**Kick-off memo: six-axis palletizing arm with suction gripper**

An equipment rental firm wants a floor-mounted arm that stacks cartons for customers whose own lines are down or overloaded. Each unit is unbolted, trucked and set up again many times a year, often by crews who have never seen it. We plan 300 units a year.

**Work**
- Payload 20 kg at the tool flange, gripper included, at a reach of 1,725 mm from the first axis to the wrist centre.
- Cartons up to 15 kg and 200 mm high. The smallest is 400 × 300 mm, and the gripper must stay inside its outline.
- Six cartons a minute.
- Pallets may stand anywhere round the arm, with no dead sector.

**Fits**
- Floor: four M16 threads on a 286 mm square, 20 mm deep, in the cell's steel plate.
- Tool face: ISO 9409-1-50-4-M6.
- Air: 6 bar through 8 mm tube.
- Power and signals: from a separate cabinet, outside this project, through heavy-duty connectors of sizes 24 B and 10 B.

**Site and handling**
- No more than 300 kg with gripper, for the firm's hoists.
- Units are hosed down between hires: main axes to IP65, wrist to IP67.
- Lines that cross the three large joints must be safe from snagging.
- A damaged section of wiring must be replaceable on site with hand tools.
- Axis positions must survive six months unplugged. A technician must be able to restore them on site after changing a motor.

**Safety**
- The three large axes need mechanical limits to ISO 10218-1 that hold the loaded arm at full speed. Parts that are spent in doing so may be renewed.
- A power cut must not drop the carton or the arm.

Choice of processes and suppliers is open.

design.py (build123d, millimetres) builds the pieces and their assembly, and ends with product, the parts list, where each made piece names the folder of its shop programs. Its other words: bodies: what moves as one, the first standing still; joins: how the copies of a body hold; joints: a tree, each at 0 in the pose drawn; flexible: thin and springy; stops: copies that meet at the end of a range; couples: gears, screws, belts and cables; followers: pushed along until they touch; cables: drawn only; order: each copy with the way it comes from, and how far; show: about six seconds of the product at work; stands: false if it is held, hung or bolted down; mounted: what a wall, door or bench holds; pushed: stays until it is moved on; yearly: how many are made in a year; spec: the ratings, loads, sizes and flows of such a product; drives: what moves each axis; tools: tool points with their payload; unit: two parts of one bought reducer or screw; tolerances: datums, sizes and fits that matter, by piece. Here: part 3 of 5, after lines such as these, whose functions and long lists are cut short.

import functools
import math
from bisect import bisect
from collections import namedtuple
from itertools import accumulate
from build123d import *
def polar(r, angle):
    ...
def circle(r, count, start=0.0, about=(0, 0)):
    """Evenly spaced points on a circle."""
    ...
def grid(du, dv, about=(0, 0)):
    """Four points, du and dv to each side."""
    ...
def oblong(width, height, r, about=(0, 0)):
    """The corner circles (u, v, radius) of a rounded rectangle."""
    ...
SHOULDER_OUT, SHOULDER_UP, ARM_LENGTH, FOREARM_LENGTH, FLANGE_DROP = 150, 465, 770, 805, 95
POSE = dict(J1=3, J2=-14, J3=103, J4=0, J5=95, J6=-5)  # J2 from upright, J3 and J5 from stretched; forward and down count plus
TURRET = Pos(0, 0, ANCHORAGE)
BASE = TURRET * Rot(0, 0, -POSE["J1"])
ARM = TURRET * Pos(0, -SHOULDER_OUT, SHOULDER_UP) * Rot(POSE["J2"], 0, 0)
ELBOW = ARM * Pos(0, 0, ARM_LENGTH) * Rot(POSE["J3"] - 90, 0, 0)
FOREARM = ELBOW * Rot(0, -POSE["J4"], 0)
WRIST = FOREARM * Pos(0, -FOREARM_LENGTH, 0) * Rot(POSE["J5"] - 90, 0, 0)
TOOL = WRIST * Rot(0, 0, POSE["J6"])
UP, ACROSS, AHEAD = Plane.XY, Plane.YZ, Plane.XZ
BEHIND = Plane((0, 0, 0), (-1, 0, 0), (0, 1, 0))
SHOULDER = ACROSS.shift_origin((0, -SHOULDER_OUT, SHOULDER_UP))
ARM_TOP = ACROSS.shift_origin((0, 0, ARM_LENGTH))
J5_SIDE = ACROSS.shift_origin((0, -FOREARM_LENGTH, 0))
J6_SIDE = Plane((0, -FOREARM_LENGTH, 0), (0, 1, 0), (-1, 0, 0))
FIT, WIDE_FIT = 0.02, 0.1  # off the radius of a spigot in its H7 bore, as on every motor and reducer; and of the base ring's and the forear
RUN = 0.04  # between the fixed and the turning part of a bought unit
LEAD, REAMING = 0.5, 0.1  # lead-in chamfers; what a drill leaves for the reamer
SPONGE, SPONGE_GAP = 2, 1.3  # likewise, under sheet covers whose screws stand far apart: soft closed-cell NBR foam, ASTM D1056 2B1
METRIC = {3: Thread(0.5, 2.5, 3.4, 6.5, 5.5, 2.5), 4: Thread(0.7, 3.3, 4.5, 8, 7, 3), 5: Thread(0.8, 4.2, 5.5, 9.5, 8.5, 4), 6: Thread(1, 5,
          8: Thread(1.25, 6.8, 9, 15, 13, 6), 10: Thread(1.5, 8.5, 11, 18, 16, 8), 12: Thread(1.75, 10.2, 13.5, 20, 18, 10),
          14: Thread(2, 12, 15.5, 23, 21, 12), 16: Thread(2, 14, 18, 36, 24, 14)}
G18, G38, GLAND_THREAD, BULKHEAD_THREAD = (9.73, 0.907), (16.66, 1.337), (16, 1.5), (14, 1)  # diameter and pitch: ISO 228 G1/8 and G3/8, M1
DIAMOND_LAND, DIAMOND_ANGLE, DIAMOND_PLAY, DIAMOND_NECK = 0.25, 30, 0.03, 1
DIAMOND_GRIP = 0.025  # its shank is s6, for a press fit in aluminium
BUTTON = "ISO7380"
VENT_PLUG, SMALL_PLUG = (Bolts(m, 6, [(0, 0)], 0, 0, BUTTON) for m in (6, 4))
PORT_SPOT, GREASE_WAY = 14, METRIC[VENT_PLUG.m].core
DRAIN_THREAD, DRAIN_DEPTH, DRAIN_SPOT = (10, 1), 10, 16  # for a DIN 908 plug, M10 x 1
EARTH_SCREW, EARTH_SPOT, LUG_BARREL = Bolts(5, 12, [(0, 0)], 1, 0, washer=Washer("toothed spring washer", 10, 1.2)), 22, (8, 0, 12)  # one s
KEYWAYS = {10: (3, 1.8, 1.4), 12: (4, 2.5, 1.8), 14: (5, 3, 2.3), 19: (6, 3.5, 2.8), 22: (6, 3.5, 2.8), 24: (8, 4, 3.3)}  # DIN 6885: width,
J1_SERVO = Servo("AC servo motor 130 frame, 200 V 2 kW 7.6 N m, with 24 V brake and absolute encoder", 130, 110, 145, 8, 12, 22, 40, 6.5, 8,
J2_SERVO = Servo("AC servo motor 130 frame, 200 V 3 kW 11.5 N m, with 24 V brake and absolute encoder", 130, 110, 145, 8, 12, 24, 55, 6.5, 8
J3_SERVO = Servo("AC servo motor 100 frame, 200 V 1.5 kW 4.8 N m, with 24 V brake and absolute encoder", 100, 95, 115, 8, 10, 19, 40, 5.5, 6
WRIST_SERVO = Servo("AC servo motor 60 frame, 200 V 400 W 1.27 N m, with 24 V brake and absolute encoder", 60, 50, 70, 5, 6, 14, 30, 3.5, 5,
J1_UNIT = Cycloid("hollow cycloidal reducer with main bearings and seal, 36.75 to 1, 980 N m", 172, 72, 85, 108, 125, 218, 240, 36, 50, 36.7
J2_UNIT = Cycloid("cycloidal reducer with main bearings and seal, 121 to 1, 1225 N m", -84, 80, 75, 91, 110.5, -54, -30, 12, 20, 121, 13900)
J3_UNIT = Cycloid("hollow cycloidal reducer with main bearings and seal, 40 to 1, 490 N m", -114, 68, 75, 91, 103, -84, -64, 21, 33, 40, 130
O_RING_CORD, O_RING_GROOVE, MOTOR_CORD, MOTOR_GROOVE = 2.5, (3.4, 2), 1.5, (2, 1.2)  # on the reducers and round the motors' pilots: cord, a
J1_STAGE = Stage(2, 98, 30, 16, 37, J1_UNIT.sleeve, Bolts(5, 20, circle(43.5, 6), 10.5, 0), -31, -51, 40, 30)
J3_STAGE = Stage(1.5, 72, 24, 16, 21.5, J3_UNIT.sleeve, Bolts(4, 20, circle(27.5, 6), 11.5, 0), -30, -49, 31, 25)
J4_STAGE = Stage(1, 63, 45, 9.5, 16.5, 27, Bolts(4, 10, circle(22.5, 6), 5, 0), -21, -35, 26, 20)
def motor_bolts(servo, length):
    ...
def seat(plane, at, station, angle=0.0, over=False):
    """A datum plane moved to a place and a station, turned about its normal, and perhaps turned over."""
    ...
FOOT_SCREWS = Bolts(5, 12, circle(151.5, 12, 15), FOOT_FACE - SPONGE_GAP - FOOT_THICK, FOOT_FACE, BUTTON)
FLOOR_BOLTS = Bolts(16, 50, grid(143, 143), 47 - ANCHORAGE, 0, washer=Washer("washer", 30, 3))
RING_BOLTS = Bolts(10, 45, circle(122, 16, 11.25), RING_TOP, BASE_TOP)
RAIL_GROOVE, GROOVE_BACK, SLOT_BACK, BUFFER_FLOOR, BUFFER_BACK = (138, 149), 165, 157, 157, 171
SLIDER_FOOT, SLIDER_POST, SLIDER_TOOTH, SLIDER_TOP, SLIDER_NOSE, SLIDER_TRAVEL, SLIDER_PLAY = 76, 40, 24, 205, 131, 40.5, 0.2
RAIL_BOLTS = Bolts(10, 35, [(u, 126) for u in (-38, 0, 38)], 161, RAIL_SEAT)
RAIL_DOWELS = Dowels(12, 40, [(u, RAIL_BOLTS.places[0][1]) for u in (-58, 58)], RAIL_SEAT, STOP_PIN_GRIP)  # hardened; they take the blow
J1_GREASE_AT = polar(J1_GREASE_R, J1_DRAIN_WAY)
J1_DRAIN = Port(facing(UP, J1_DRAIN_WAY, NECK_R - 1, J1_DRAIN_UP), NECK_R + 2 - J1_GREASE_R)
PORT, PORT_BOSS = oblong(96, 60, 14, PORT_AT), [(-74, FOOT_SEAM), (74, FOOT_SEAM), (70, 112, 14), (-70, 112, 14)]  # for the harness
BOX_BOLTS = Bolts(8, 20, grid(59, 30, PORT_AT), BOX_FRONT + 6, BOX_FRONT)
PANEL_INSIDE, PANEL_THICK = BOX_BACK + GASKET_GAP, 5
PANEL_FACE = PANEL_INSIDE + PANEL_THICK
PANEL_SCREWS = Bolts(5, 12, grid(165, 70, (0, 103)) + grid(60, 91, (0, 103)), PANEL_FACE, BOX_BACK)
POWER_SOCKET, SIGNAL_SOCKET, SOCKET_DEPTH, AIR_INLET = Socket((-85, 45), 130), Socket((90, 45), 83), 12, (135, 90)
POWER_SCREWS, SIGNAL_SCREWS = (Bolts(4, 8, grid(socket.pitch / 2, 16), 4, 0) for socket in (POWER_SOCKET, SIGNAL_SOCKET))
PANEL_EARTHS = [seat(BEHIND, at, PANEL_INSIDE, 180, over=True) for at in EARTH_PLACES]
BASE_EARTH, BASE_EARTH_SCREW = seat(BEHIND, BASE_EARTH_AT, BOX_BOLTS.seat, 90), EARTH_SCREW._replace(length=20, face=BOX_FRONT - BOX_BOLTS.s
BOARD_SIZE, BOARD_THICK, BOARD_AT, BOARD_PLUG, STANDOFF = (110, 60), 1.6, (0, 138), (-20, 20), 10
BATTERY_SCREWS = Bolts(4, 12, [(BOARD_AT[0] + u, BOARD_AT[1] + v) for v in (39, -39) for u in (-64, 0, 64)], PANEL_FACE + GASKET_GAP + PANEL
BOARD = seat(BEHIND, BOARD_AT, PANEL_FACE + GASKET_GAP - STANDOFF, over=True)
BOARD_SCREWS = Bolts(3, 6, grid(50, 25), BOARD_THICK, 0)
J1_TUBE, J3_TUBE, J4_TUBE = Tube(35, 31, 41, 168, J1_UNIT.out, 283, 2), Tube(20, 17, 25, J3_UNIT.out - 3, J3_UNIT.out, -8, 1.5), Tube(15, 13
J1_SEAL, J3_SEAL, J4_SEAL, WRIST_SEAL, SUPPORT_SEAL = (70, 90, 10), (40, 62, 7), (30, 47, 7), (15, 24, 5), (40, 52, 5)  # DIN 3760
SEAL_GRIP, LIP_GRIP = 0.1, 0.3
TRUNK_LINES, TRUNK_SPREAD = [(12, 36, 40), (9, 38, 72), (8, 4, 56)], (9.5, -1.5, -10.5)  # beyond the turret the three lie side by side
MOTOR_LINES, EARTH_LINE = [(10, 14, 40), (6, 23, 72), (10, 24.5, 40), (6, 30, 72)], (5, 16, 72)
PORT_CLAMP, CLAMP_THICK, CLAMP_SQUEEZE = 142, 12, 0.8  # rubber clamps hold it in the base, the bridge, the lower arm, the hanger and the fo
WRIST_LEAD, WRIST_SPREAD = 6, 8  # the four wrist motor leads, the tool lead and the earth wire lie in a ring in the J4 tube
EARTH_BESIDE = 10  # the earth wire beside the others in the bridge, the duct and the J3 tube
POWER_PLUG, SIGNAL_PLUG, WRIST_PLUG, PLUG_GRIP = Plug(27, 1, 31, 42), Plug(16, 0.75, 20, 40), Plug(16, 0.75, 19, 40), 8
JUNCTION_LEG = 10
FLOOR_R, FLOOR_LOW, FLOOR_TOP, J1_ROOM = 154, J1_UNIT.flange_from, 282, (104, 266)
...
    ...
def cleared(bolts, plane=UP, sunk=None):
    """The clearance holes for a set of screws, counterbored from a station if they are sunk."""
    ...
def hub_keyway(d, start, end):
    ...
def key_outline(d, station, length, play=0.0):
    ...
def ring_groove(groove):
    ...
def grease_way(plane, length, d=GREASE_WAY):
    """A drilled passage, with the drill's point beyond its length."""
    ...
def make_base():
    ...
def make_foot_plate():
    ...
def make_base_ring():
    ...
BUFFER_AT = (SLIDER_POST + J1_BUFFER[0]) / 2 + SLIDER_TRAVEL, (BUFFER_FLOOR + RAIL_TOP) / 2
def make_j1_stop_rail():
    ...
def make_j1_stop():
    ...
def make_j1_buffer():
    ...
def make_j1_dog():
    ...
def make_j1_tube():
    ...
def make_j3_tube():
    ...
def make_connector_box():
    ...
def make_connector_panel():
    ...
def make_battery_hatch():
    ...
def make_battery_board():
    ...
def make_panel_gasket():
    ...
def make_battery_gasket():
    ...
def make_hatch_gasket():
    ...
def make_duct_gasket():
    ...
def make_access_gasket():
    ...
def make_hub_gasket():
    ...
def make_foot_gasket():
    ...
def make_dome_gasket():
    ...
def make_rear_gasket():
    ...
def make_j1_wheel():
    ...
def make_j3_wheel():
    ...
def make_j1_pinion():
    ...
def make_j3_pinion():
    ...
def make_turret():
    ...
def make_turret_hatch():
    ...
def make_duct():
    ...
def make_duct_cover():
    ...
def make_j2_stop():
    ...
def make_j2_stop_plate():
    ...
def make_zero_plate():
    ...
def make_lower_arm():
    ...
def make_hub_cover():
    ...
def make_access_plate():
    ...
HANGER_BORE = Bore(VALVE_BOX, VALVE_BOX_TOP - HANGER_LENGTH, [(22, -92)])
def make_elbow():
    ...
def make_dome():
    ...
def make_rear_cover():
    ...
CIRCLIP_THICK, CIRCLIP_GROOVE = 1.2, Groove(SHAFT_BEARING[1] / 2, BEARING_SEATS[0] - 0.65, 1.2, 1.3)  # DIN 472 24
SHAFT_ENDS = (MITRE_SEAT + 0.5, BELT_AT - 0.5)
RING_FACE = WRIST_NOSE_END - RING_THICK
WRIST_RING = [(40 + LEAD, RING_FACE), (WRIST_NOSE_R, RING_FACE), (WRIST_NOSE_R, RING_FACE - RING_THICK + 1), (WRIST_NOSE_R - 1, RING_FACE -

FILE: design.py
TOOL_FLANGE = [(10, J6_OUT), (WRIST_FACE, J6_OUT), (WRIST_FACE, J6_OUT + 2 - LEAD), (WRIST_FACE + LEAD, J6_OUT + 2), (TOOL_R, J6_OUT + 2), (TOOL_R, LEAD - FLANGE_DROP), (TOOL_R - LEAD, -FLANGE_DROP),
               (TOOL_RECESS / 2 + LEAD, -FLANGE_DROP), (TOOL_RECESS / 2, LEAD - FLANGE_DROP), (TOOL_RECESS / 2, 6 - FLANGE_DROP), (10, 6 - FLANGE_DROP)]


def make_wrist_ring():
    with BuildPart() as ring:
        turn(WRIST_RING)
        cleared(J6_CASE_BOLTS, sunk=RING_FACE - RING_THICK)
    return ring.part


def make_tool_flange():
    with BuildPart() as flange:
        turn(TOOL_FLANGE)
        cleared(J6_OUT_BOLTS, sunk=-FLANGE_DROP)
        drill(6, -FLANGE_DROP, J6_OUT, places=TOOL_HOLES)
        tap(6, -FLANGE_DROP, 8, places=SPACER_BOLTS.places)
        drill(DOWEL, -FLANGE_DROP, J6_OUT, places=[TOOL_DOWEL])
        gauge_hole(J6_GAUGE[1])
        tapped(SMALL_PLUG, TOOL_PLUG)
    return flange.part


# ================================================================ gripper
SPACER = [(9, 4 - FLANGE_DROP), (TOOL_RECESS / 2 - LEAD, 4 - FLANGE_DROP), (TOOL_RECESS / 2 - FIT, 4 - LEAD - FLANGE_DROP), (TOOL_RECESS / 2 - FIT, -FLANGE_DROP), (TOOL_R, -FLANGE_DROP),
          (TOOL_R, LEAD - FLANGE_DROP - SPACER_FLANGE), (TOOL_R - LEAD, -FLANGE_DROP - SPACER_FLANGE), (SPACER_R, -FLANGE_DROP - SPACER_FLANGE), (SPACER_R, PLATE_TOP),
          (SPACER_SPIGOT, PLATE_TOP), (SPACER_SPIGOT, PLATE_TOP - 4 + LEAD), (SPACER_SPIGOT - LEAD, PLATE_TOP - 4), (9, PLATE_TOP - 4)]


def make_spacer():
    with BuildPart() as spacer:
        turn(SPACER)
        cleared(SPACER_BOLTS, sunk=-FLANGE_DROP - SPACER_FLANGE)
        tapped(PLATE_BOLTS)
        drill(DOWEL + 0.2, -FLANGE_DROP, -FLANGE_DROP - 8, places=[TOOL_DOWEL])
    return spacer.part


def make_gripper_plate():
    with BuildPart() as plate:
        pad(band(oblong(*PLATE_SIZE, 4)), PLATE_LOW, PLATE_TOP)
        drill(2 * SPACER_SPIGOT + 0.4, PLATE_LOW, PLATE_TOP)
        drill(18, PLATE_LOW, PLATE_TOP, places=MANIFOLD_PLACES)
        cleared(PLATE_BOLTS)
        for place in EJECTORS:
            cleared(EJECTOR_STUD, place)
            cleared(EJECTOR_SCREWS, place)
        for at in MANIFOLD_PLACES:
            cleared(MANIFOLD_SCREWS, seat(UP, at, 0))
    return plate.part


def make_ejector_bracket():
    with BuildPart() as bracket:
        pad(band(oblong(*BRACKET[:2], BLOCK_CORNER)), EJECTOR_TOP, PLATE_LOW)
        cleared(EJECTOR_STUD)
        cleared(EJECTOR_SCREWS)
    return bracket.part


def make_manifold():
    with BuildPart() as manifold:
        pad(band(oblong(*MANIFOLD[:2], BLOCK_CORNER)), PLATE_LOW - MANIFOLD[2], PLATE_LOW)
        drill(G18[0], -MANIFOLD[0], MANIFOLD[0], ACROSS, [(0, EJECTOR_AXIS)])
        drill(G18[0], PLATE_LOW, PLATE_LOW - PORT_DEPTH)
        drill(G18_CORE, PLATE_LOW, EJECTOR_AXIS)
        tapped(MANIFOLD_SCREWS)
    return manifold.part


# ================================================================ bought parts
def hexagon(flats):
    return figure(circle(flats / math.sqrt(3), 6))


def plain(profile):
    with BuildPart() as part:
        turn(profile)
    return part.part


@functools.cache
def make_screw(m, length, kind):
    head, key = METRIC[m].head / 2, METRIC[m].key
    top = [(0.95 * m, 0), (0.95 * m, 0.08 * m), (0.7 * m, 0.42 * m, 0.6 * m), (0.4 * m, 0.55 * m)] if kind == BUTTON else [(head, 0), (head, 0.9 * m), (head - 0.1 * m, m)]
    with BuildPart() as screw:
        turn([(0, -length), (0.4 * m, -length), (m / 2, 0.1 * m - length), (m / 2, 0), *top, (0, top[-1][1])])
        pocket(hexagon(0.6 * m if kind == BUTTON else key), top[-1][1], top[-1][1] * 0.45)
    return screw.part


END_SCREWS = {"Pinion screw M8": (8, 20, 29, 2), "Pinion screw M6": (6, 16, 24, 1.6), "Motor end screw": (5, 12, 19, 1.2), "Pulley screw": (4, 10, 17, 1.2), "Mitre screw": (4, 10, 12.5, 1)}  # thread, length, washer


@functools.cache
def make_washer_screw(m, length, washer, thick):
    with BuildPart() as screw:
        add(Pos(0, 0, thick) * make_screw(m, length, "ISO4762"))
        disc(washer / 2, 0, thick)
    return screw.part


def make_end_screw(name):
    return make_washer_screw(*END_SCREWS[name])


def servo_plugs(servo):
    """Where the power and the encoder plug sit: distance from the axis, station and radius."""
    if servo is WRIST_SERVO:
        return [(33.5, 42, 7), (33.5, 62, 7)]
    return [(0.78 * servo.side, 0.78 * servo.stator, 0.14 * servo.side), (0.68 * servo.side, servo.brake - 16, 0.11 * servo.side)]


def servo_outline(servo):
    corner = (servo.pcd - METRIC[servo.m].head - 1) / math.sqrt(2) - servo.side / 2
    return figure([(*tuple(Vector(servo.side / 2, k * corner).rotate(Axis.Z, a))[:2], servo.side / 16) for a in range(0, 360, 90) for k in (-1, 1)])


def angle_plug(servo, out, station, r):
    """A right-angled circular plug on its socket."""
    disc(0.85 * r, servo.side / 2 - 1, out, ACROSS, [(0, station)])
    disc(r, servo.side / 2 + 3, out - r - 1, ACROSS, [(0, station)])
    turn([(0, -2 * r), (0.7 * r, -2 * r), (r, -1.4 * r), (r, 1.4 * r), (0.7 * r, 2 * r), (0, 2 * r)], AHEAD, [(out, station)])


@functools.cache
def make_stator(servo):
    r, pilot = servo.spigot / 2 - FIT, 0.5 - servo.shoulder
    with BuildPart() as stator:
        pad(band(oblong(servo.side, servo.side, servo.side / 11)), 0, servo.flange)
        pad(servo_outline(servo), servo.flange, servo.stator)
        turn([(0, 0), (r, 0), (r, pilot + 0.3), (r - 0.3, pilot), (0, pilot)])
        drill(servo.shaft + 5 + 2 * RUN, pilot, servo.stator)
        drill(servo.side / 2 + 1, servo.flange + 8, servo.stator - 10)
        cleared(motor_bolts(servo, 0))
        if servo is WRIST_SERVO:
            for out, station, r in servo_plugs(servo):
                pad(band(oblong(4 * r, 2 * r, 2, (0, station))), servo.side / 2 - 1, out + 4, ACROSS)
        else:
            angle_plug(servo, *servo_plugs(servo)[0])
    return stator.part


@functools.cache
def make_rotor(servo):
    r, magnets, key = servo.shaft / 2, (servo.flange + 8 + RUN, servo.stator - 10 - RUN), servo.shaft_length - servo.shoulder - 6
    with BuildPart() as rotor:
        turn([(0, -servo.shaft_length), (r - LEAD, -servo.shaft_length), (r - 0.01, LEAD - servo.shaft_length), (r - 0.01, -servo.shoulder), (r + 2.5, -servo.shoulder), (r + 2.5, magnets[0]),
              (servo.side / 4, magnets[0]), (servo.side / 4, magnets[1]), (r + 2.5, magnets[1]), (r + 2.5, servo.stator + 5), (servo.side / 3, servo.stator + 5), (servo.side / 3, servo.stator + 9),
              (r, servo.stator + 9), (r, servo.brake + 6), (servo.side / 4, servo.brake + 6), (servo.side / 4, servo.brake + 8), (0, servo.brake + 8)])  # shaft, magnets, brake disc, code disc
        pad(key_outline(servo.shaft, 3 + key / 2 - servo.shaft_length, key, 0.01), r - 2, r + KEYWAYS[servo.shaft][2] - 0.3, ACROSS)
        drill(servo.end_screw, -servo.shaft_length, 2.5 * servo.end_screw - servo.shaft_length)
    return rotor.part


@functools.cache
def make_brake(servo):
    with BuildPart() as brake:
        pad(servo_outline(servo), servo.stator, servo.brake)
        chamfer(brake.faces().sort_by(Axis.Z)[-1].edges(), servo.side / 25)
        drill(servo.shaft + 6, servo.stator, servo.brake)
        drill(servo.side * 0.7, servo.stator + 4.8, servo.stator + 9.2)
        if servo is not WRIST_SERVO:
            angle_plug(servo, *servo_plugs(servo)[1])
    return brake.part


@functools.cache
def make_encoder(servo):
    r = 0.39 * servo.side
    return plain([(0, servo.encoder - 4), (r - 4, servo.encoder - 4), (r - 4, servo.brake), (r, servo.brake), (r, servo.encoder, 4), (0, servo.encoder)])


def make_cycloid_case(unit, bolts):
    start, end, r = unit.out + 6, unit.out + unit.length - 4, unit.carrier + RUN
    pilot = [(unit.case - FIT, unit.flange_to), (unit.case - FIT, end)] if end > unit.flange_to else []
    with BuildPart() as case:
        turn([(r, start), (unit.case, start), (unit.case, unit.flange_from), (unit.flange - FIT, unit.flange_from), (unit.flange - FIT, unit.flange_to), *pilot, (r, end),
              (r, end - 14 - RUN), (r - 6, end - 14 - RUN), (r - 6, start + 14 + RUN), (r, start + 14 + RUN)])  # the pin ring stands between the two main bearings
        ring_groove(CASE_RINGS[unit])
        cleared(bolts)
    return case.part


def make_cycloid_carrier(unit, bolts, dowel=None, grease=None):
    top, r = unit.out + unit.length, unit.carrier - FIT
    with BuildPart() as carrier:
        turn([(0, unit.out), (r - LEAD, unit.out), (r, unit.out + LEAD), (r, unit.out + 20), (r - 6, unit.out + 20), (r - 6, top - 18), (r, top - 18), (r, top), (0, top)])
        drill(2 * unit.bore, unit.out, top)
        if unit is J2_UNIT:  # its input gear is carried by the motor's shaft alone
            bore(UP, top, [(unit.sleeve + 0.5, unit.out + 32)])
        else:
            drill(2 * (unit.sleeve + RUN), unit.out + 34 - RUN, top)
            drill(2 * (unit.sleeve + 3 + RUN), unit.out + 34 - RUN, unit.out + 42 + RUN)
        ring_groove(CARRIER_RINGS[unit])
        tapped(bolts)
        if dowel:
            dowelled(dowel, 1)
        if grease:
            drill(GREASE_WAY, unit.out, unit.out + 34, places=[grease])
    return carrier.part


def sleeve_top(unit):
    return unit.out + unit.length + 3


def make_cycloid_input(unit, stage):
    start, top, r = unit.out + 34, sleeve_top(unit), unit.sleeve - FIT
    with BuildPart() as gear:
        turn([(unit.bore, start), (r + 3, start), (r + 3, start + 8), (r, start + 8), (r, top), (unit.bore, top)])
        tapped(stage.screws, UP.offset(top))
    return gear.part


def make_j2_input():
    """Like a pinion, it is drawn onto the motor shaft's shoulder by an end screw."""
    end = J2_UNIT.out + 34 - J2_MOTOR_FACE
    with BuildPart() as gear:
        disc(J2_UNIT.sleeve, end, -J2_SERVO.shoulder)
        bore(UP, -J2_SERVO.shoulder, [(J2_SERVO.shaft / 2, end)])
        drill(J1_STAGE.recess, end, -J2_SERVO.shaft_length - 0.5)
        hub_keyway(J2_SERVO.shaft, end, 0)
    return gear.part


def make_o_ring(r, cord=O_RING_CORD):
    with BuildPart() as ring:
        Torus(r, cord / 2)
    return ring.part


def ring_in(groove):
    return Pos(0, 0, groove.station) * make_o_ring(groove.r)


def motor_ring(servo):
    return Pos(0, 0, -MOTOR_GROOVE[1] / 2) * make_o_ring((servo.spigot + MOTOR_CORD) / 2, MOTOR_CORD)


def make_v_ring():
    lip = V_RING_FITTED + LIP_GRIP
    return plain([(V_RING_R + out, z) for out, z in ((-0.5, 0), (3.5, 0), (5, 4.5), (2, 5), (6.5, lip - 0.8), (6.5, lip), (5.5, lip), (-0.5, 6))])


def make_seal(size):
    inner, outer, width = size[0] / 2 - LIP_GRIP, size[1] / 2 + SEAL_GRIP, size[2]
    wall = min(2, (outer - inner) / 4)
    return plain([(inner + wall, width), (outer, width), (outer, 0), (outer - wall, 0), (outer - wall, width - wall), (inner + 1.5 * wall, width - wall), (inner + 1.5 * wall, 1), (inner, 1), (inner, 2.5)])


def make_circlip():
    with BuildPart() as circlip:
        disc(CIRCLIP_GROOVE.r + CIRCLIP_GROOVE.wide / 2, -CIRCLIP_THICK, 0)
        drill(20, -CIRCLIP_THICK, 0)
        pocket(figure([(0, 0), polar(20, -20), polar(20, 20)]), -CIRCLIP_THICK, 0)
    return circlip.part


def make_bearing_ring(size, outer):
    small, large, width = size[0] / 2, size[1] / 2, size[2]
    race = small + (large - small) / 3
    track = [(race + RUN * outer + groove, z) for groove, z in ((0, width), (0, 0.7 * width), (0.8, width / 2), (0, 0.3 * width), (0, 0))]
    return plain([(large if outer else small, 0), (large if outer else small, width), *track])


def make_j4_case():
    with BuildPart() as case:
        turn([(27 + RUN, J4_SEAT - 32.5), (J4_BODY - FIT, J4_SEAT - 32.5), (J4_BODY - FIT, J4_SEAT), (73.5, J4_SEAT), (73.5, J4_CASE_BOLTS.seat), (J4_BODY, J4_CASE_BOLTS.seat), (J4_BODY, J4_OUT - 3),
              *rollers(J4_FACE + RUN, J4_OUT - 3, J4_OUT - 18), (27 + RUN, J4_OUT - 18), (27 + RUN, 152 + RUN), (40 + RUN, 152 + RUN), (40 + RUN, 140 - RUN), (27 + RUN, 140 - RUN)])
        cleared(J4_CASE_BOLTS)
        ring_groove(J4_RING)
        grease_way(Plane(AHEAD.location.inverse() * J4_VENT.plane.location), J4_VENT.length + 18)
    return case.part


def rollers(r, start, end):
    """The V track of a crossed roller bearing, between two stations."""
    middle, way = (start + end) / 2, math.copysign(2.5, end - start)
    return [(r, start), (r, middle - way), (r - 2.5, middle), (r, middle + way), (r, end)]


def make_j4_output():
    with BuildPart() as output:
        turn([(22 + RUN, J4_OUT), (J4_FACE - FIT, J4_OUT), *rollers(J4_FACE - FIT, J4_OUT - 3 - RUN, J4_OUT - 18 + RUN)[1:], (22 + RUN, J4_OUT - 18 + RUN)])
        tapped(J4_OUT_BOLTS)
        ring_groove(J4_OUT_RING)
    return output.part


def make_j4_input():
    with BuildPart() as shaft:
        turn([(18, J4_IN), (27 - FIT, J4_IN), (27 - FIT, 140), (40, 140), (40, 152), (27 - FIT, 152), (27 - FIT, J4_OUT - 19), (22, J4_OUT - 19), (22, J4_OUT - 1), (18, J4_OUT - 1)])
        tapped(J4_STAGE.screws, seat(UP, (0, 0), J4_IN, over=True))
    return shaft.part


def make_j5_case():
    with BuildPart() as case:
        turn([(12 + RUN, J5_SEAT), (J5_BODY - FIT, J5_SEAT), (J5_BODY - FIT, WRIST_HALF - 1), *rollers(WRIST_FACE + RUN, WRIST_HALF - 1, 38), (31 + RUN, 38), (31 + RUN, 27 - RUN), (12 + RUN, 27 - RUN)])
        cleared(J5_CASE_BOLTS, sunk=WRIST_HALF)
        ring_groove(J5_RING)
        grease_way(Plane(ACROSS.location.inverse() * WRIST_VENT.plane.location), WRIST_VENT.length + 12)
    return case.part


def make_j5_output():
    with BuildPart() as output:
        turn([(BUSH_SEAT, CHEEK_BOSS), (WRIST_FACE, CHEEK_BOSS), *rollers(WRIST_FACE, WRIST_HALF - 1 - RUN, 38 + RUN)[1:], (BUSH_SEAT, 38 + RUN)])
        tapped(J5_OUT_BOLTS)
    return output.part


def make_j5_input():
    with BuildPart() as generator:
        turn([(MITRE_BORE / 2, MITRE_SEAT), (8, MITRE_SEAT), (8, 17), (12, 17), (12, 27.5), (31, 27.5), (31, 37.5), (8, 37.5), (8, MITRE_BACK), (MITRE_BORE / 2, MITRE_BACK)])
        hub_keyway(MITRE_BORE, MITRE_SEAT, MITRE_BACK)
    return generator.part


def make_j6_case():
    top, neck = WRIST_NOSE_END + 6.5, 7 + RUN
    with BuildPart() as case:
        turn([(neck, -MITRE_BACK - 1), (16, -MITRE_BACK - 1), (16, top), (J6_BODY - FIT, top), (J6_BODY - FIT, WRIST_NOSE_END), (52, WRIST_NOSE_END), (52, RING_FACE), (40 - FIT, RING_FACE), (40 - FIT, J6_OUT + 3),
              *rollers(WRIST_FACE + RUN, J6_OUT + 3, -67), (31 + RUN, -67), (31 + RUN, -57 + RUN), (neck, -57 + RUN)])
        cleared(J6_CASE_BOLTS)
        ring_groove(J6_RING)
        tapped(SMALL_PLUG, J6_VENT.plane)
        grease_way(*J6_VENT, METRIC[SMALL_PLUG.m].core)
    return case.part


def make_j6_output():
    with BuildPart() as output:
        turn([(0, J6_OUT), (WRIST_FACE - FIT, J6_OUT), *rollers(WRIST_FACE - FIT, J6_OUT + 3 + RUN, -67 - RUN)[1:], (0, -67 - RUN)])
        tapped(J6_OUT_BOLTS)
    return output.part


def make_j6_input():
    r = MITRE_BORE / 2 - 0.01
    with BuildPart() as shaft:
        turn([(0, -SHAFT_ENDS[0]), (r, -SHAFT_ENDS[0]), (r, -MITRE_BACK), (7, -MITRE_BACK), (7, -57), (31, -57), (31, -67), (0, -67)])
        pad(key_outline(MITRE_BORE, -INNER_KEY, KEY_LENGTH, 0.01), r - 2, r + 1.2, ACROSS)
        tap(4, -SHAFT_ENDS[0], -10)
    return shaft.part


def make_mitre_gear():
    pitch, high = MITRE_MODULE * MITRE_TEETH / 2, MITRE_MODULE * math.sqrt(2)
    flank = [(pitch - 1.25 * high, 6.1), (pitch, 4.2), (pitch + high, 1.7)]  # radius and half angle of a tooth, at the heel
    heel = [polar(r, 360 * k / MITRE_TEETH + way * a) for k in range(MITRE_TEETH) for way in (-1, 1) for r, a in flank[::-way]]
    with BuildPart() as gear:
        loft([Pos(0, 0, z) * figure([(u * z / pitch, v * z / pitch) for u, v in heel]) for z in (8, MITRE_BACK)], ruled=True)
        turn([(6.5, MITRE_FRONT + 1.2), (8.8, MITRE_FRONT + 1.2), (11.5, 8.5), (18, 12), (11, 19), (11, MITRE_BACK), (MITRE_BORE / 2, MITRE_BACK), (MITRE_BORE / 2, MITRE_SEAT), (6.5, MITRE_SEAT)], mode=Mode.INTERSECT)
        hub_keyway(MITRE_BORE, MITRE_SEAT - 1, MITRE_BACK)
    return gear.part


def make_key(d):
    width, depth, _ = KEYWAYS[d]
    with BuildPart() as key:
        pad(key_outline(d, 0, KEY_LENGTH), d / 2 - depth, d / 2 - depth + width, ACROSS)
    return key.part


PULLEY_R = PULLEY_TEETH * BELT_PITCH / (2 * math.pi)
BELT_LAND, BELT_BACK, BELT_TOOTH = 0.57, 1.17, 1.9

def make_pulley(d, hub, hub_end, flanges=()):
    """Only the shaft's pulley has flanges: the belt is laid round it, and slid onto the motor's."""
    r, half = PULLEY_R - BELT_LAND, BELT_WIDTH / 2 + 0.75
    with BuildPart() as pulley:
        pad(figure([polar(r - depth, 360 * (k + 0.5) / PULLEY_TEETH + a) for k in range(PULLEY_TEETH) for a, depth in ((-5.4, 0), (-3.2, 2.15), (3.2, 2.15), (5.4, 0))]), BELT_AT - half, BELT_AT + half)
        for way in flanges:
            disc(r + 2.5, BELT_AT + way * half, BELT_AT + way * (half + 1))
        disc(hub / 2, hub_end, BELT_AT)
        drill(d, hub_end, BELT_AT + 1)
        drill(20, BELT_AT + 0.5, SIDE_TOP)
        hub_keyway(d, hub_end, BELT_AT + 1)
    return pulley.part


def belt_length(span):
    return 2 * span + PULLEY_TEETH * BELT_PITCH


def make_belt(span):
    def spot(s, depth):
        lap, s = divmod(s, belt_length(span) / 2)
        r = PULLEY_R - BELT_LAND - depth
        u, v = (s - span, r) if s < span else polar(r, 90 - math.degrees((s - span) / PULLEY_R))
        return (-u, -v) if lap else (span + u, v)

    teeth = [spot((k + 0.5) * BELT_PITCH + s, depth) for k in range(belt_length(span) // BELT_PITCH) for s, depth in ((-1.7, 0), (-0.9, BELT_TOOTH), (0.9, BELT_TOOTH), (1.7, 0))]
    with BuildPart() as belt:
        pad(band([(0, 0, PULLEY_R), (span, 0, PULLEY_R)], BELT_BACK), BELT_AT - BELT_WIDTH / 2, BELT_AT + BELT_WIDTH / 2)
        pocket(figure(teeth), BELT_AT - BELT_WIDTH, BELT_AT + BELT_WIDTH)
    return belt.part


def make_socket(pitch, screws):
    with BuildPart() as socket:
        pad(band(oblong(pitch + 10, 43, 4)), 0, screws.seat)
        pad(band(oblong(pitch - 10, 43, 5)), 0, 28)
        pocket(band(oblong(pitch - 18, 35, 3)), 14, 28)
        pad(band(oblong(pitch - 19, 34, 3)), -SOCKET_DEPTH, 0)
        cleared(screws)
    return socket.part


def make_bulkhead():
    with BuildPart() as union:
        pad(hexagon(17), 0, 5)
        turn([(0, -16), (6.2, -16), (6.2, -5), (BULKHEAD_THREAD[0] / 2, -5), (BULKHEAD_THREAD[0] / 2, 18), (0, 18)])
        drill(8, -16, 18)
    return union.part


def make_earth_lug():
    with BuildPart() as lug:
        pad(band([(0, 0, 5), (*LUG_BARREL[:2], 2.8)]), EARTH_SCREW.face, EARTH_SCREW.seat)
        disc(2.5, EARTH_SCREW.seat, LUG_BARREL[2], places=[LUG_BARREL[:2]])
        cleared(EARTH_SCREW)
    return lug.part


def make_standoff():
    with BuildPart() as standoff:
        pad(hexagon(5.5), -STANDOFF, 0)
        disc(BOARD_SCREWS.m / 2, -STANDOFF - PANEL_THICK, -STANDOFF)
        drill(BOARD_SCREWS.m, 0, -6)
    return standoff.part


def harness_clamp(outline, lines):
    with BuildPart() as clamp:
        tiers(outline, [(0, -1), (2, CLAMP_SQUEEZE), (CLAMP_THICK - 2, CLAMP_SQUEEZE), (CLAMP_THICK, -1)])
        for d, *at in lines:
            drill(d, 0, CLAMP_THICK, places=[at])
    return clamp.part


def make_port_clamp():
    return harness_clamp(PORT, [(d, -x, z) for d, x, z in (*TRUNK_LINES, *MOTOR_LINES, EARTH_LINE)])


def make_trunk_clamp():
    return harness_clamp([(0, 0, J3_TUBE.inner)], [*((d, -e, 0) for (d, *_), e in zip(TRUNK_LINES, TRUNK_SPREAD)), (EARTH_LINE[0], 0, EARTH_BESIDE)])


def make_trunk_clip():
    with BuildPart() as clip:
        pad(band([(CLIP_LOOP[0], 7.5, 0), (CLIP_LOOP[0], -7.5, 0), (0, 0, 7.5)]), 0, TRUNK_CLIP_SCREW.seat)
        disc(CLIP_LOOP[1], -7.5, 7.5, AHEAD, [CLIP_LOOP])
        drill(2 * J3_TUBE.inner, -7.5, 7.5, AHEAD, [CLIP_LOOP])
        cleared(TRUNK_CLIP_SCREW)
    return clip.part


def make_hanger_clamp():
    return harness_clamp([(0, 0, HANGER_BORE.steps[0][0])], VALVE_LINES)


def make_neck_clamp():
    return harness_clamp([(0, 0, THROAT_R)], [*((WRIST_LEAD, *at) for at in NECK_LINES[:-1]), (EARTH_LINE[0], *NECK_LINES[-1])])


def make_grommet():
    with BuildPart() as grommet:
        pad(band(GROMMET_HOLE, LIP_GRIP), 0, HATCH_THICK)
        for start, end in ((0, -3), (HATCH_THICK, HATCH_THICK + 3)):
            pad(band(GROMMET_HOLE, 3), start, end, taper=20)
        for (d, *_), u in zip(MOTOR_LINES, GROMMET_WAYS):
            drill(d, -3, HATCH_THICK + 3, places=[(u, 0)])
    return grommet.part


def make_drain_plug():
    r = DRAIN_THREAD[0] / 2
    with BuildPart() as plug:
        turn([(0, -8), (r - 0.6, -8), (r, -7.4), (r, 0), (7, 0), (7, 2.5), (6.5, 3), (0, 3)])
        pocket(hexagon(5), 3, -2)
    return plug.part


def make_blanking_screw():
    r = CLIP_THREAD / 2
    with BuildPart() as screw:
        turn([(0, -SIDE_WALL), (r - 0.6, -SIDE_WALL), (r, 0.6 - SIDE_WALL), (r, 0), (0, 0)])
        pocket(hexagon(r), 0, -2)
    return screw.part


def make_nipple():
    with BuildPart() as nipple:
        pad(hexagon(7), 0, 3)
        turn([(0, -5.5), (3, -5.5), (3, 0), (2.2, 5), (3.25, 7.5, 1), (2, 10), (0, 10)])
    return nipple.part


def make_lid_vent():
    """A non-return valve: its closed disc stands between the two bores."""
    with BuildPart() as vent:
        pad(hexagon(13), 0, 6)
        turn([(0, -5.5), (G18[0] / 2, -5.5), (G18[0] / 2, 0), (6, 0), (6, 10), (0, 10)])
        drill(5, -5.5, 3)
        drill(8, 5, 10)
    return vent.part


def make_gland():
    with BuildPart() as gland:
        pad(hexagon(19), 0, 3.5)
        turn([(0, -8), (8, -8), (8, 0), (7.6, 5.5), (10.6, 5.5), (10.6, 19), (7.6, 25), (0, 25)])
        drill(8.2, -8, 25)
    return gland.part


def make_junction(junction):
    face = junction.screws.seat
    with BuildPart() as block:
        pad(band(junction.outline), junction.back, face)
        disc(JUNCTION_LEG / 2, 0, junction.back, places=junction.screws.places)
        for plug, at in junction.sockets:
            disc(plug.thread / 2, face, face + 1 + PLUG_GRIP, places=[at])
            drill(plug.thread - 4, face + 2, face + 1 + PLUG_GRIP, places=[at])
        cleared(junction.screws)
    return block.part


def make_plug(plug):
    """Its coupling nut, the insert within it, and the hood."""
    r, nut, insert = plug.d / 2, plug.thread / 2, plug.thread / 2 - 2.1
    return plain([(0, 2), (insert, 2), (insert, PLUG_GRIP), (nut, PLUG_GRIP), (nut, 0), (r, 0), (r, 14), (r - 1, 15), (r - 1, plug.length - 8), (8, plug.length), (0, plug.length)])


VALVE_FACE, VALVE_TOP, VALVE_PORTS = VALVE_SCREWS.face, -308, (-20, 0, 22)  # supply, outlet and the coil's plug


def make_valve():
    with BuildPart() as valve:
        pad(band(oblong(68, 36, 2, (0, -346))), VALVE_FACE - 22, VALVE_FACE)
        disc(7, -330, VALVE_TOP, BEHIND, [(-u, VALVE_FACE - 11) for u in VALVE_PORTS])
        tapped(VALVE_SCREWS)
    return valve.part


def make_union():
    with BuildPart() as union:
        pad(band([(0, -13, 7), (7, 13, 7), (-7, 13, 7)]), 0, UNION_SCREW.seat)
        fillet(union.faces().sort_by(Axis.Z)[-1].edges(), 3)
        cleared(UNION_SCREW)
    return union.part


def make_dowel(d, length):
    return plain([(0, 0), (0.4 * d, 0), (d / 2, 0.1 * d), (d / 2, length - 0.1 * d), (0.4 * d, length), (0, length)])


def make_diamond_pin(d, length):
    """A round shank, a neck, and a head that is relieved along X, so that only two lands bear."""
    shank, r, end, head = (d + DIAMOND_GRIP) / 2, (d - DIAMOND_PLAY) / 2, 0.4 * d, length / 2 + DIAMOND_NECK
    waist = d / 2 * (DIAMOND_LAND + math.tan(math.radians(DIAMOND_ANGLE)))
    with BuildPart() as pin:
        turn([(0, 0), (end, 0), (shank, 0.1 * d), (shank, length / 2), (end, length / 2), (end, head), (r, head), (r, length - 0.1 * d), (end, length), (0, length)])
        for way in (1, -1):
            pocket(figure([(way * waist, 0), *mirrored([(way * DIAMOND_LAND * d / 2, d / 2), (way * d, d / 2)])]), head, length)
    return pin.part


def make_shim():
    return plain([(6.05, BUSH_TOP), (7.9, BUSH_TOP), (7.9, BUSH_TOP + 0.5), (6.05, BUSH_TOP + 0.5)])


def make_setting_shim():
    return plain([(5.05, MITRE_BACK), (7, MITRE_BACK), (7, SHAFT_SHOULDER), (5.05, SHAFT_SHOULDER)])


def make_hose_clip():
    with BuildPart() as clip:
        pad(band(oblong(26, 14, 2, (HOSE_LOOP[0] / 2, 0))), 0, HOSE_CLIP_SCREW.seat)
        pad(band([(HOSE_LOOP[0] - 5, 2, 1), (HOSE_LOOP[0] + 5, 2, 1), (*HOSE_LOOP, 6)]), -6, 6, AHEAD)
        drill(6.2, -6, 6, AHEAD, [HOSE_LOOP])
        cleared(HOSE_CLIP_SCREW)
    return clip.part


FITTING_LENGTH, ELBOW_HEIGHT, OUTLET_HEIGHT, ELBOW_REACH = 17, 27, 12, 22


def make_fitting():
    with BuildPart() as fitting:
        pad(hexagon(13), 0, 9)
        turn([(0, -5.5), (G18[0] / 2, -5.5), (G18[0] / 2, 0), (6.2, 0), (6.2, FITTING_LENGTH), (0, FITTING_LENGTH)])
        drill(5, -5.5, 3)
        drill(8, 3, FITTING_LENGTH)
    return fitting.part


def make_elbow_fitting(d, height, tube):
    with BuildPart() as fitting:
        pad(hexagon(round(d + 3)), 0, height / 3)
        turn([(0, -5.5), (d / 2, -5.5), (d / 2, 0), (6, 0), (6, height), (0, height)])
        turn([(0, -8), (7, -8, 4), (7, ELBOW_REACH), (0, ELBOW_REACH)], ACROSS, [(0, height)])
        drill(tube - 1.8, -5.5, height)
        drill(tube, -3, ELBOW_REACH, ACROSS, [(0, height)])
    return fitting.part


def make_ejector():
    axis = [(0, EJECTOR_AXIS)]
    with BuildPart() as ejector:
        turn([(0, EJECTOR_INLET), (10, EJECTOR_INLET), (14, -16, 20), (14, 24), (0, 24)], ACROSS, axis)
        pad(band(oblong(36, 20, 6)), EJECTOR_AXIS, EJECTOR_TOP)
        disc(13, CUP_TOP, EJECTOR_AXIS)
        disc(EJECTOR_STUD.m / 2, EJECTOR_TOP, EJECTOR_TOP + EJECTOR_STUD.length)
        for station in EJECTOR_SEAMS:
            turn(grid(1, 0.5, (14, station)), ACROSS, axis, Mode.SUBTRACT)
        drill(G18[0], EJECTOR_INLET, 24, ACROSS, axis)
        drill(G38[0], CUP_TOP, CUP_TOP + 10)
        drill(7, CUP_TOP, EJECTOR_AXIS)
        drill(EJECTOR_SCREWS.m, EJECTOR_TOP, EJECTOR_TOP + thread_depth(EJECTOR_SCREWS), places=EJECTOR_SCREWS.places)
    return ejector.part


def make_cap_nut():
    flats, high, top = CAP_NUT
    with BuildPart() as nut:
        pad(Rot(0, 0, 30) * hexagon(flats), 0, high)
        turn([(0, high), (flats / 2 - 0.25, high), (flats / 2 - 0.25, top, 6), (0, top)])
        drill(EJECTOR_STUD.m, 0, 11)
    return nut.part


def make_cartridge():
    with BuildPart() as cartridge:
        turn([(0, -24), (4.8, -24), (4.8, 24), (13.5, 24), (13.5, 31), (9, 32), (9, 44), (5, 47), (3, 60), (0, 60)], ACROSS, [(0, EJECTOR_AXIS)])
        disc(3, 31, 44, ACROSS, circle(10, 6, 0, (0, EJECTOR_AXIS)))
        drill(3, -24, 60, ACROSS, [(0, EJECTOR_AXIS)])
        drill(2.5, CUP_TOP, EJECTOR_AXIS)
    return cartridge.part


def make_bellows():
    return plain([(r, CUP_TOP + z) for r, z in [(4, 8), (G38[0] / 2, 8), (G38[0] / 2, 0), (21, 0), (22, -10), (33, -18), (33, -20), (22, -27), (26, -31), (22, -31), (18, -27), (28, -19), (18, -11), (4, -9)]])


def make_lip():
    return plain([(r, CUP_TOP + z) for r, z in [(21, -31), (26, -31), (27, -35), (CUP_R, 2 - CUP_HEIGHT), (CUP_R, -CUP_HEIGHT), (CUP_R - 3, -CUP_HEIGHT), (21, -36)]])


# ================================================================ assembly
J1_WHEEL, J3_WHEEL, J4_WHEEL = seat(UP, (0, 0), sleeve_top(J1_UNIT), J1_WAY), seat(ACROSS, (0, 0), sleeve_top(J3_UNIT), J3_WAY), seat(AHEAD, (0, 0), J4_IN, J4_WAY, over=True)


def on(link, plane, at=(0, 0), station=0.0, angle=0.0, over=False):
    """The place of a piece that is drawn about a datum plane of a link."""
    return link * seat(plane, at, station, angle, over).location


# Each axis: its servo, the motor's place, and how far its rotor is turned to mesh.
MOTORS = dict(J1=(J1_SERVO, on(TURRET, J1_MOTOR), J1_WAY + 180 / J1_STAGE.pinion), J2=(J2_SERVO, on(TURRET, J2_MOTOR), 90), J3=(J3_SERVO, on(ELBOW, J3_MOTOR), 180 / J3_STAGE.pinion),
              J4=(WRIST_SERVO, on(ELBOW, J4_MOTOR), 0), J5=(WRIST_SERVO, on(FOREARM, J5_MOTOR), 90), J6=(WRIST_SERVO, on(FOREARM, J6_MOTOR), -90))
STATOR = {axis: place for axis, (_, place, _) in MOTORS.items()}
ROTOR = {axis: place * Rot(0, 0, angle) for axis, (_, place, angle) in MOTORS.items()}
WRIST_AXES = ("J4", "J5", "J6")
REAR, AT_J2, AT_J3, AT_J4 = on(BASE, BEHIND), on(TURRET, SHOULDER), on(ELBOW, ACROSS), on(ELBOW, AHEAD)
SIDES = [on(FOREARM, J5_SIDE), on(FOREARM, J6_SIDE)]
PLATES = [SIDES[0] * Pos(J5_SPAN, 0), SIDES[1] * Pos(J6_SPAN, 0)]
SOCKETS = [on(BASE, BEHIND, socket.at, PANEL_FACE) for socket in (POWER_SOCKET, SIGNAL_SOCKET)]
STOP_PADS, AT_DOG = [on(TURRET, place) for place in J2_STOPS], on(TURRET, DOG_SEATS[0])
IN_TURRET, IN_ELBOW = on(TURRET, TURRET_JUNCTION.plane), on(ELBOW, ELBOW_JUNCTION.plane)
PLUGS = {kind: [place * Pos(*at, junction.screws.seat + 1) for place, junction in ((IN_TURRET, TURRET_JUNCTION), (IN_ELBOW, ELBOW_JUNCTION)) for plug, at in junction.sockets if plug is kind]
         for kind in (POWER_PLUG, SIGNAL_PLUG, WRIST_PLUG)}
DRAINS = [on(BASE, J1_DRAIN.plane), on(TURRET, J2_DRAIN.plane)]
ARM_CLAMP = on(ARM, UP, (TRUNK_CLIP_FACE - CLIP_LOOP[1], TRUNK_CLIP_AT[0] + CLIP_LOOP[0]), TRUNK_CLIP_AT[1] - CLAMP_THICK / 2, 90)
BLANKED = [side * Pos(*at, SIDE_TOP) for side in SIDES for at in CLIP_HOLES][1:]
MITRE_TURN = 180 / MITRE_TEETH + POSE["J5"] - 90
MITRES = [SIDES[1], on(WRIST, UP, angle=MITRE_TURN, over=True)]
CUPS = [on(TOOL, place) for place in EJECTORS]
MANIFOLDS = [on(TOOL, UP, at) for at in MANIFOLD_PLACES]
FITTING_WAYS = (80, -10)
EARTHS = {name: [on(link, plane) for plane in planes] for name, link, planes in (
    ("Panel", BASE, PANEL_EARTHS), ("Base", BASE, [BASE_EARTH]), ("Turret", TURRET, TURRET_EARTHS), ("Arm", ARM, ARM_EARTHS), ("Elbow", ELBOW, ELBOW_EARTHS), ("Forearm", FOREARM, [FOREARM_EARTH]))}
NIPPLES = [on(link, port.plane) for link, port in ((TURRET, J1_INLET), (ARM, J2_INLET), (ARM, J3_INLET), (ELBOW, J4_INLET), (WRIST, WRIST_INLET))]

# Every set of screws: its body, its pattern and where the pattern lies.
SCREWS = {
    "Floor bolt": ("base", FLOOR_BOLTS, [BASE]),
    "Ring bolt": ("base", RING_BOLTS, [BASE]),
    "Rail bolt": ("base", RAIL_BOLTS, [REAR]),
    "J1 carrier bolt": ("base", J1_CARRIER_BOLTS, [BASE]),
    "Foot screw": ("base", FOOT_SCREWS, [BASE]),
    "Box bolt": ("base", BOX_BOLTS, [REAR]),
    "Panel screw": ("base", PANEL_SCREWS, [REAR]),
    "Socket screw": ("base", POWER_SCREWS, SOCKETS[:1]),
    "Signal socket screw": ("base", SIGNAL_SCREWS, SOCKETS[1:]),
    "Battery screw": ("base", BATTERY_SCREWS, [REAR]),
    "Panel earth screw": ("base", EARTH_SCREW._replace(length=8), EARTHS["Panel"]),
    "Base earth screw": ("base", BASE_EARTH_SCREW, EARTHS["Base"]),
    "Turret earth screw": ("turret", TURRET_EARTH_SCREW, EARTHS["Turret"]),
    "Arm earth screw": ("lower arm", EARTH_SCREW, EARTHS["Arm"]),
    "Elbow earth screw": ("elbow", EARTH_SCREW, EARTHS["Elbow"]),
    "Forearm earth screw": ("forearm", EARTH_SCREW, EARTHS["Forearm"]),
    "Turret vent screw": ("turret", VENT_PLUG, [on(TURRET, J1_VENT.plane)]),
    "Elbow vent screw": ("elbow", VENT_PLUG, [on(ELBOW, port.plane) for port in (J3_VENT, J4_VENT)]),
    "Wrist vent screw": ("wrist", VENT_PLUG, [on(WRIST, WRIST_VENT.plane)]),
    "J6 vent screw": ("wrist", SMALL_PLUG, [on(WRIST, J6_VENT.plane)]),
    "Board screw": ("base", BOARD_SCREWS, [on(BASE, BOARD)]),
    "Turret bolt": ("turret", TURRET_BOLTS, [TURRET]),
    "Dog bolt": ("turret", DOG_BOLTS, [AT_DOG]),
    "J1 motor bolt": ("turret", J1_MOTOR_BOLTS, [STATOR["J1"]]),
    "J2 motor bolt": ("turret", J2_MOTOR_BOLTS, [STATOR["J2"]]),
    "J2 case bolt": ("turret", J2_CASE_BOLTS, [AT_J2]),
    "Sling bolt": ("turret", SLING_BOLT, [TURRET]),
    "Hatch screw": ("turret", HATCH_SCREWS, [AT_J2]),
    "Bridge bolt": ("turret", BRIDGE_BOLTS, [AT_J2]),
    "Turret junction screw": ("turret", TURRET_JUNCTION.screws, [IN_TURRET]),
    "Duct screw": ("turret", DUCT_SCREWS, [AT_J2]),
    "J2 stop screw": ("turret", J2_STOP_SCREWS, STOP_PADS),
    "Zero screw": ("turret", ZERO_SCREWS, [on(AT_J2, ZERO_PLATE)]),
    "J2 carrier bolt": ("lower arm", J2_CARRIER_BOLTS, [on(ARM, ACROSS)]),
    "J3 carrier bolt": ("lower arm", J3_CARRIER_BOLTS, [on(ARM, ARM_TOP)]),
    "Hub screw": ("lower arm", HUB_SCREWS, [on(ARM, HUB_COVER)]),
    "Hub plug": ("lower arm", HUB_PLUG_SCREW, [on(ARM, HUB_PLUG)]),
    "Trunk clip screw": ("lower arm", TRUNK_CLIP_SCREW, [on(ARM, TRUNK_CLIP)]),
    "Access screw": ("lower arm", ACCESS_SCREWS, [on(ARM, ACROSS)]),
    "J3 case bolt": ("elbow", J3_CASE_BOLTS, [AT_J3]),
    "J3 motor bolt": ("elbow", J3_MOTOR_BOLTS, [STATOR["J3"]]),
    "J4 motor bolt": ("elbow", J4_MOTOR_BOLTS, [STATOR["J4"]]),
    "J4 case bolt": ("elbow", J4_CASE_BOLTS, [AT_J4]),
    "Dome screw": ("elbow", DOME_SCREWS, [AT_J3]),
    "Rear screw": ("elbow", REAR_SCREWS, [on(ELBOW, BEHIND)]),
    "Junction screw": ("elbow", ELBOW_JUNCTION.screws, [IN_ELBOW]),
    "J3 stop screw": ("elbow", J3_STOP_SCREWS, [AT_J4]),
    "Hanger screw": ("elbow", HANGER_SCREWS, [on(ELBOW, side) for side in BOX_SIDES[1:]]),
    "Lid screw": ("elbow", LID_SCREWS, [on(ELBOW, side) for side in BOX_SIDES[::2]]),
    "Valve screw": ("elbow", VALVE_SCREWS, [on(ELBOW, BOX_SIDES[0])]),
    "J1 wheel screw": ("J1 input", J1_STAGE.screws, [on(TURRET, J1_WHEEL)]),
    "J3 wheel screw": ("J3 input", J3_STAGE.screws, [on(ELBOW, J3_WHEEL)]),
    "J4 wheel screw": ("J4 input", J4_STAGE.screws, [on(ELBOW, J4_WHEEL)]),
    "J4 output bolt": ("forearm", J4_OUT_BOLTS, [on(FOREARM, AHEAD)]),
    "Forearm bolt": ("forearm", FOREARM_BOLTS, [on(FOREARM, AHEAD)]),
    "Side screw": ("forearm", SIDE_SCREWS, SIDES),
    "Plate screw": ("forearm", PLATE_SCREWS, PLATES),
    "Wrist motor bolt": ("forearm", WRIST_MOTOR_BOLTS, [STATOR["J5"], STATOR["J6"]]),
    "J5 output bolt": ("forearm", J5_OUT_BOLTS, SIDES[:1]),
    "Bush screw": ("forearm", BUSH_SCREWS, SIDES[1:]),
    "Union screw": ("forearm", UNION_SCREW, [on(FOREARM, UNION)]),
    "Hose clip screw": ("forearm", HOSE_CLIP_SCREW, [on(FOREARM, HOSE_CLIP)]),
    "Cheek plug": ("forearm", VENT_PLUG, [on(FOREARM, CHEEK_PLUG)]),
    "J5 case bolt": ("wrist", J5_CASE_BOLTS, [on(WRIST, ACROSS)]),
    "J6 case bolt": ("wrist", J6_CASE_BOLTS, [WRIST]),
    "J6 output bolt": ("tool", J6_OUT_BOLTS, [TOOL]),
    "Flange plug": ("tool", SMALL_PLUG, [on(TOOL, TOOL_PLUG)]),
    "Spacer bolt": ("tool", SPACER_BOLTS, [TOOL]),
    "Plate bolt": ("tool", PLATE_BOLTS, [TOOL]),
    "Ejector screw": ("tool", EJECTOR_SCREWS, CUPS),
    "Manifold screw": ("tool", MANIFOLD_SCREWS, MANIFOLDS),
}


def screws(name):
    _, bolts, places = SCREWS[name]
    screw = make_washer_screw(bolts.m, bolts.length, *bolts.washer[1:]) if bolts.washer.d else make_screw(bolts.m, bolts.length, bolts.kind)
    return [on(place, UP, at, bolts.seat, over=bolts.face > bolts.seat) * screw for place in places for at in bolts.places]

def dowels(place, pins):
    return [on(place, UP, at, pins.face - pins.length / 2) * make_dowel(pins.d + pins.grip, pins.length) for at in pins.places]


def diamond_pin(place, pins):
    """The last pin of a set, relieved toward the dowel before it, or else toward the spigot."""
    *_, (u, v), at = (0, 0), *pins.places
    return on(place, UP, at, pins.face - pins.length / 2, math.degrees(math.atan2(v - at[1], u - at[0]))) * make_diamond_pin(pins.d, pins.length)


if __name__ == "__main__":
    assembly = Compound(children=[
        BASE * make_base(),  # Base-1
        BASE * make_base_ring(),  # Base ring-1
        BASE * make_foot_gasket(),  # Foot gasket-1
        BASE * make_foot_plate(),  # Foot plate-1
        BASE * make_j1_tube(),  # J1 tube-1
        REAR * Pos(SLIDER_TRAVEL, 0, 0) * make_j1_stop(),  # J1 stop-1
        REAR * make_j1_stop_rail(),  # J1 stop rail-1
        *[REAR * Pos(side * BUFFER_AT[0], BUFFER_AT[1], BUFFER_BACK) * make_j1_buffer() for side in (-1, 1)],  # J1 buffer
        *dowels(REAR, RAIL_DOWELS),  # J1 stop pin
        AT_DOG * make_j1_dog(),  # J1 dog-1
        *dowels(AT_DOG, DOG_DOWELS),  # Dog pin
        *[place * make_drain_plug() for place in DRAINS],  # Drain plug
        on(BASE, BEHIND, station=PORT_CLAMP) * make_port_clamp(),  # Port clamp-1
        REAR * make_connector_box(),  # Connector box-1
        REAR * make_panel_gasket(),  # Panel gasket-1
        REAR * make_connector_panel(),  # Connector panel-1
        SOCKETS[0] * make_socket(POWER_SOCKET.pitch, POWER_SCREWS),  # Power socket-1
        SOCKETS[1] * make_socket(SIGNAL_SOCKET.pitch, SIGNAL_SCREWS),  # Signal socket-1
        on(BASE, BEHIND, AIR_INLET, PANEL_FACE) * make_bulkhead(),  # Air inlet-1
        *[place * make_earth_lug() for places in EARTHS.values() for place in places],  # Earth lug
        REAR * make_battery_gasket(),  # Battery gasket-1
        REAR * make_battery_hatch(),  # Battery hatch-1
        *[on(BASE, BOARD, at) * make_standoff() for at in BOARD_SCREWS.places],  # Standoff
        on(BASE, BOARD) * make_battery_board(),  # Battery board-1
        BASE * make_cycloid_carrier(J1_UNIT, J1_CARRIER_BOLTS, grease=J1_GREASE_AT),  # J1 reducer carrier-1
        TURRET * make_cycloid_case(J1_UNIT, J1_CASE_HOLES),  # J1 reducer case-1
        on(TURRET, UP, angle=J1_WAY) * make_cycloid_input(J1_UNIT, J1_STAGE),  # J1 reducer input-1
        BASE * ring_in(CARRIER_RINGS[J1_UNIT]),  # J1 carrier O-ring-1
        TURRET * ring_in(CASE_RINGS[J1_UNIT]),  # J1 case O-ring-1
        on(TURRET, J1_WHEEL) * make_j1_wheel(),  # J1 wheel-1
        ROTOR["J1"] * make_j1_pinion(),  # J1 pinion-1
        *[on(ROTOR[axis], UP, station=-MOTORS[axis][0].shaft_length - 0.5, over=True) * make_end_screw("Pinion screw M8") for axis in ("J1", "J2")],  # Pinion screw M8
        TURRET * make_turret(),  # Turret-1
        on(TURRET, UP, station=J1_ROOM[1]) * make_seal(J1_SEAL),  # J1 seal-1
        STATOR["J1"] * make_stator(J1_SERVO),  # J1 motor stator-1
        ROTOR["J1"] * make_rotor(J1_SERVO),  # J1 motor rotor-1
        STATOR["J1"] * make_brake(J1_SERVO),  # J1 motor brake-1
        STATOR["J1"] * make_encoder(J1_SERVO),  # J1 motor encoder-1
        STATOR["J2"] * make_stator(J2_SERVO),  # J2 motor stator-1
        ROTOR["J2"] * make_rotor(J2_SERVO),  # J2 motor rotor-1
        STATOR["J2"] * make_brake(J2_SERVO),  # J2 motor brake-1
        STATOR["J2"] * make_encoder(J2_SERVO),  # J2 motor encoder-1
        *[STATOR[axis] * motor_ring(J1_SERVO) for axis in ("J1", "J2")],  # Main motor O-ring
        AT_J2 * make_cycloid_case(J2_UNIT, J2_CASE_BOLTS),  # J2 reducer case-1
        on(ARM, ACROSS) * make_cycloid_carrier(J2_UNIT, J2_CARRIER_BOLTS, J2_DOWEL),  # J2 reducer carrier-1
        ROTOR["J2"] * make_j2_input(),  # J2 reducer input-1
        on(ARM, ACROSS) * ring_in(CARRIER_RINGS[J2_UNIT]),  # J2 carrier O-ring-1
        AT_J2 * ring_in(CASE_RINGS[J2_UNIT]),  # J2 case O-ring-1
        AT_J2 * make_hatch_gasket(),  # Hatch gasket-1
        AT_J2 * make_turret_hatch(),  # Turret hatch-1
        on(AT_J2, UP, GROMMET_AT, HATCH_FACE + SPONGE_GAP) * make_grommet(),  # Grommet-1
        IN_TURRET * make_junction(TURRET_JUNCTION),  # Turret junction-1
        *[place * make_plug(POWER_PLUG) for place in PLUGS[POWER_PLUG]],  # Power plug
        *[place * make_plug(SIGNAL_PLUG) for place in PLUGS[SIGNAL_PLUG]],  # Signal plug
        *[place * make_plug(WRIST_PLUG) for place in PLUGS[WRIST_PLUG]],  # Wrist plug
        AT_J2 * make_duct(),  # Duct-1
        on(TURRET, BRIDGE, station=BRIDGE_CLAMP - CLAMP_THICK) * make_trunk_clamp(),  # Trunk clamp-1
        on(AT_J2, UP, station=DUCT_SEAM - 1) * make_v_ring(),  # J2 dust seal-1
        AT_J2 * make_duct_gasket(),  # Duct gasket-1
        AT_J2 * make_duct_cover(),  # Duct cover-1
        *[place * make_j2_stop() for place in STOP_PADS],  # J2 stop
        *[place * make_j2_stop_plate() for place in STOP_PADS],  # J2 stop plate
        dowels(AT_J2, BRIDGE_DOWEL)[0],  # Main dowel-1
        diamond_pin(on(ARM, ACROSS), J2_DOWEL),  # Hub diamond pin-1
        diamond_pin(on(ARM, ARM_TOP), J3_DOWEL),  # Hub diamond pin-2
        on(AT_J2, ZERO_PLATE) * make_zero_plate(),  # Zero plate-1
        *[place * make_nipple() for place in NIPPLES],  # Grease nipple
        ARM * make_lower_arm(),  # Lower arm-1
        on(ARM, HUB_COVER) * make_hub_gasket(),  # Hub gasket-1
        on(ARM, HUB_COVER) * make_hub_cover(),  # Hub cover-1
        on(ARM, ACROSS) * make_access_gasket(),  # Access gasket-1
        on(ARM, ACROSS) * make_access_plate(),  # Access plate-1
        on(ARM, ARM_TOP) * make_j3_tube(),  # J3 tube-1
        ARM_CLAMP * make_trunk_clamp(),  # Trunk clamp-2
        on(ARM, TRUNK_CLIP) * make_trunk_clip(),  # Trunk clip-1
        on(ARM, ARM_TOP) * make_cycloid_carrier(J3_UNIT, J3_CARRIER_BOLTS, J3_DOWEL, J3_GREASE_AT),  # J3 reducer carrier-1
        AT_J3 * make_cycloid_case(J3_UNIT, J3_CASE_BOLTS),  # J3 reducer case-1
        on(AT_J3, UP, angle=J3_WAY) * make_cycloid_input(J3_UNIT, J3_STAGE),  # J3 reducer input-1
        on(ARM, ARM_TOP) * ring_in(CARRIER_RINGS[J3_UNIT]),  # J3 carrier O-ring-1
        AT_J3 * ring_in(CASE_RINGS[J3_UNIT]),  # J3 case O-ring-1
        STATOR["J3"] * motor_ring(J3_SERVO),  # J3 motor O-ring-1
        on(ELBOW, J3_WHEEL) * make_j3_wheel(),  # J3 wheel-1
        ROTOR["J3"] * make_j3_pinion(),  # J3 pinion-1
        on(ROTOR["J3"], UP, station=-J3_SERVO.shaft_length - 0.5, over=True) * make_end_screw("Pinion screw M6"),  # Pinion screw M6-1
        ELBOW * make_elbow(),  # Elbow-1
        on(AT_J3, UP, station=J3_ROOM[1]) * make_seal(J3_SEAL),  # J3 seal-1
        on(AT_J4, UP, station=J4_ROOM, over=True) * make_seal(J4_SEAL),  # J4 seal-1
        STATOR["J3"] * make_stator(J3_SERVO),  # J3 motor stator-1
        ROTOR["J3"] * make_rotor(J3_SERVO),  # J3 motor rotor-1
        STATOR["J3"] * make_brake(J3_SERVO),  # J3 motor brake-1
        STATOR["J3"] * make_encoder(J3_SERVO),  # J3 motor encoder-1
        *[STATOR[axis] * make_stator(WRIST_SERVO) for axis in WRIST_AXES],  # Wrist motor stator
        *[ROTOR[axis] * make_rotor(WRIST_SERVO) for axis in WRIST_AXES],  # Wrist motor rotor
        *[STATOR[axis] * make_brake(WRIST_SERVO) for axis in WRIST_AXES],  # Wrist motor brake
        *[STATOR[axis] * make_encoder(WRIST_SERVO) for axis in WRIST_AXES],  # Wrist motor encoder
        IN_ELBOW * make_junction(ELBOW_JUNCTION),  # Harness junction-1
        AT_J3 * make_dome_gasket(),  # Dome gasket-1
        AT_J3 * make_dome(),  # Dome-1
        on(ELBOW, BEHIND) * make_rear_gasket(),  # Rear gasket-1
        on(ELBOW, BEHIND) * make_rear_cover(),  # Rear cover-1
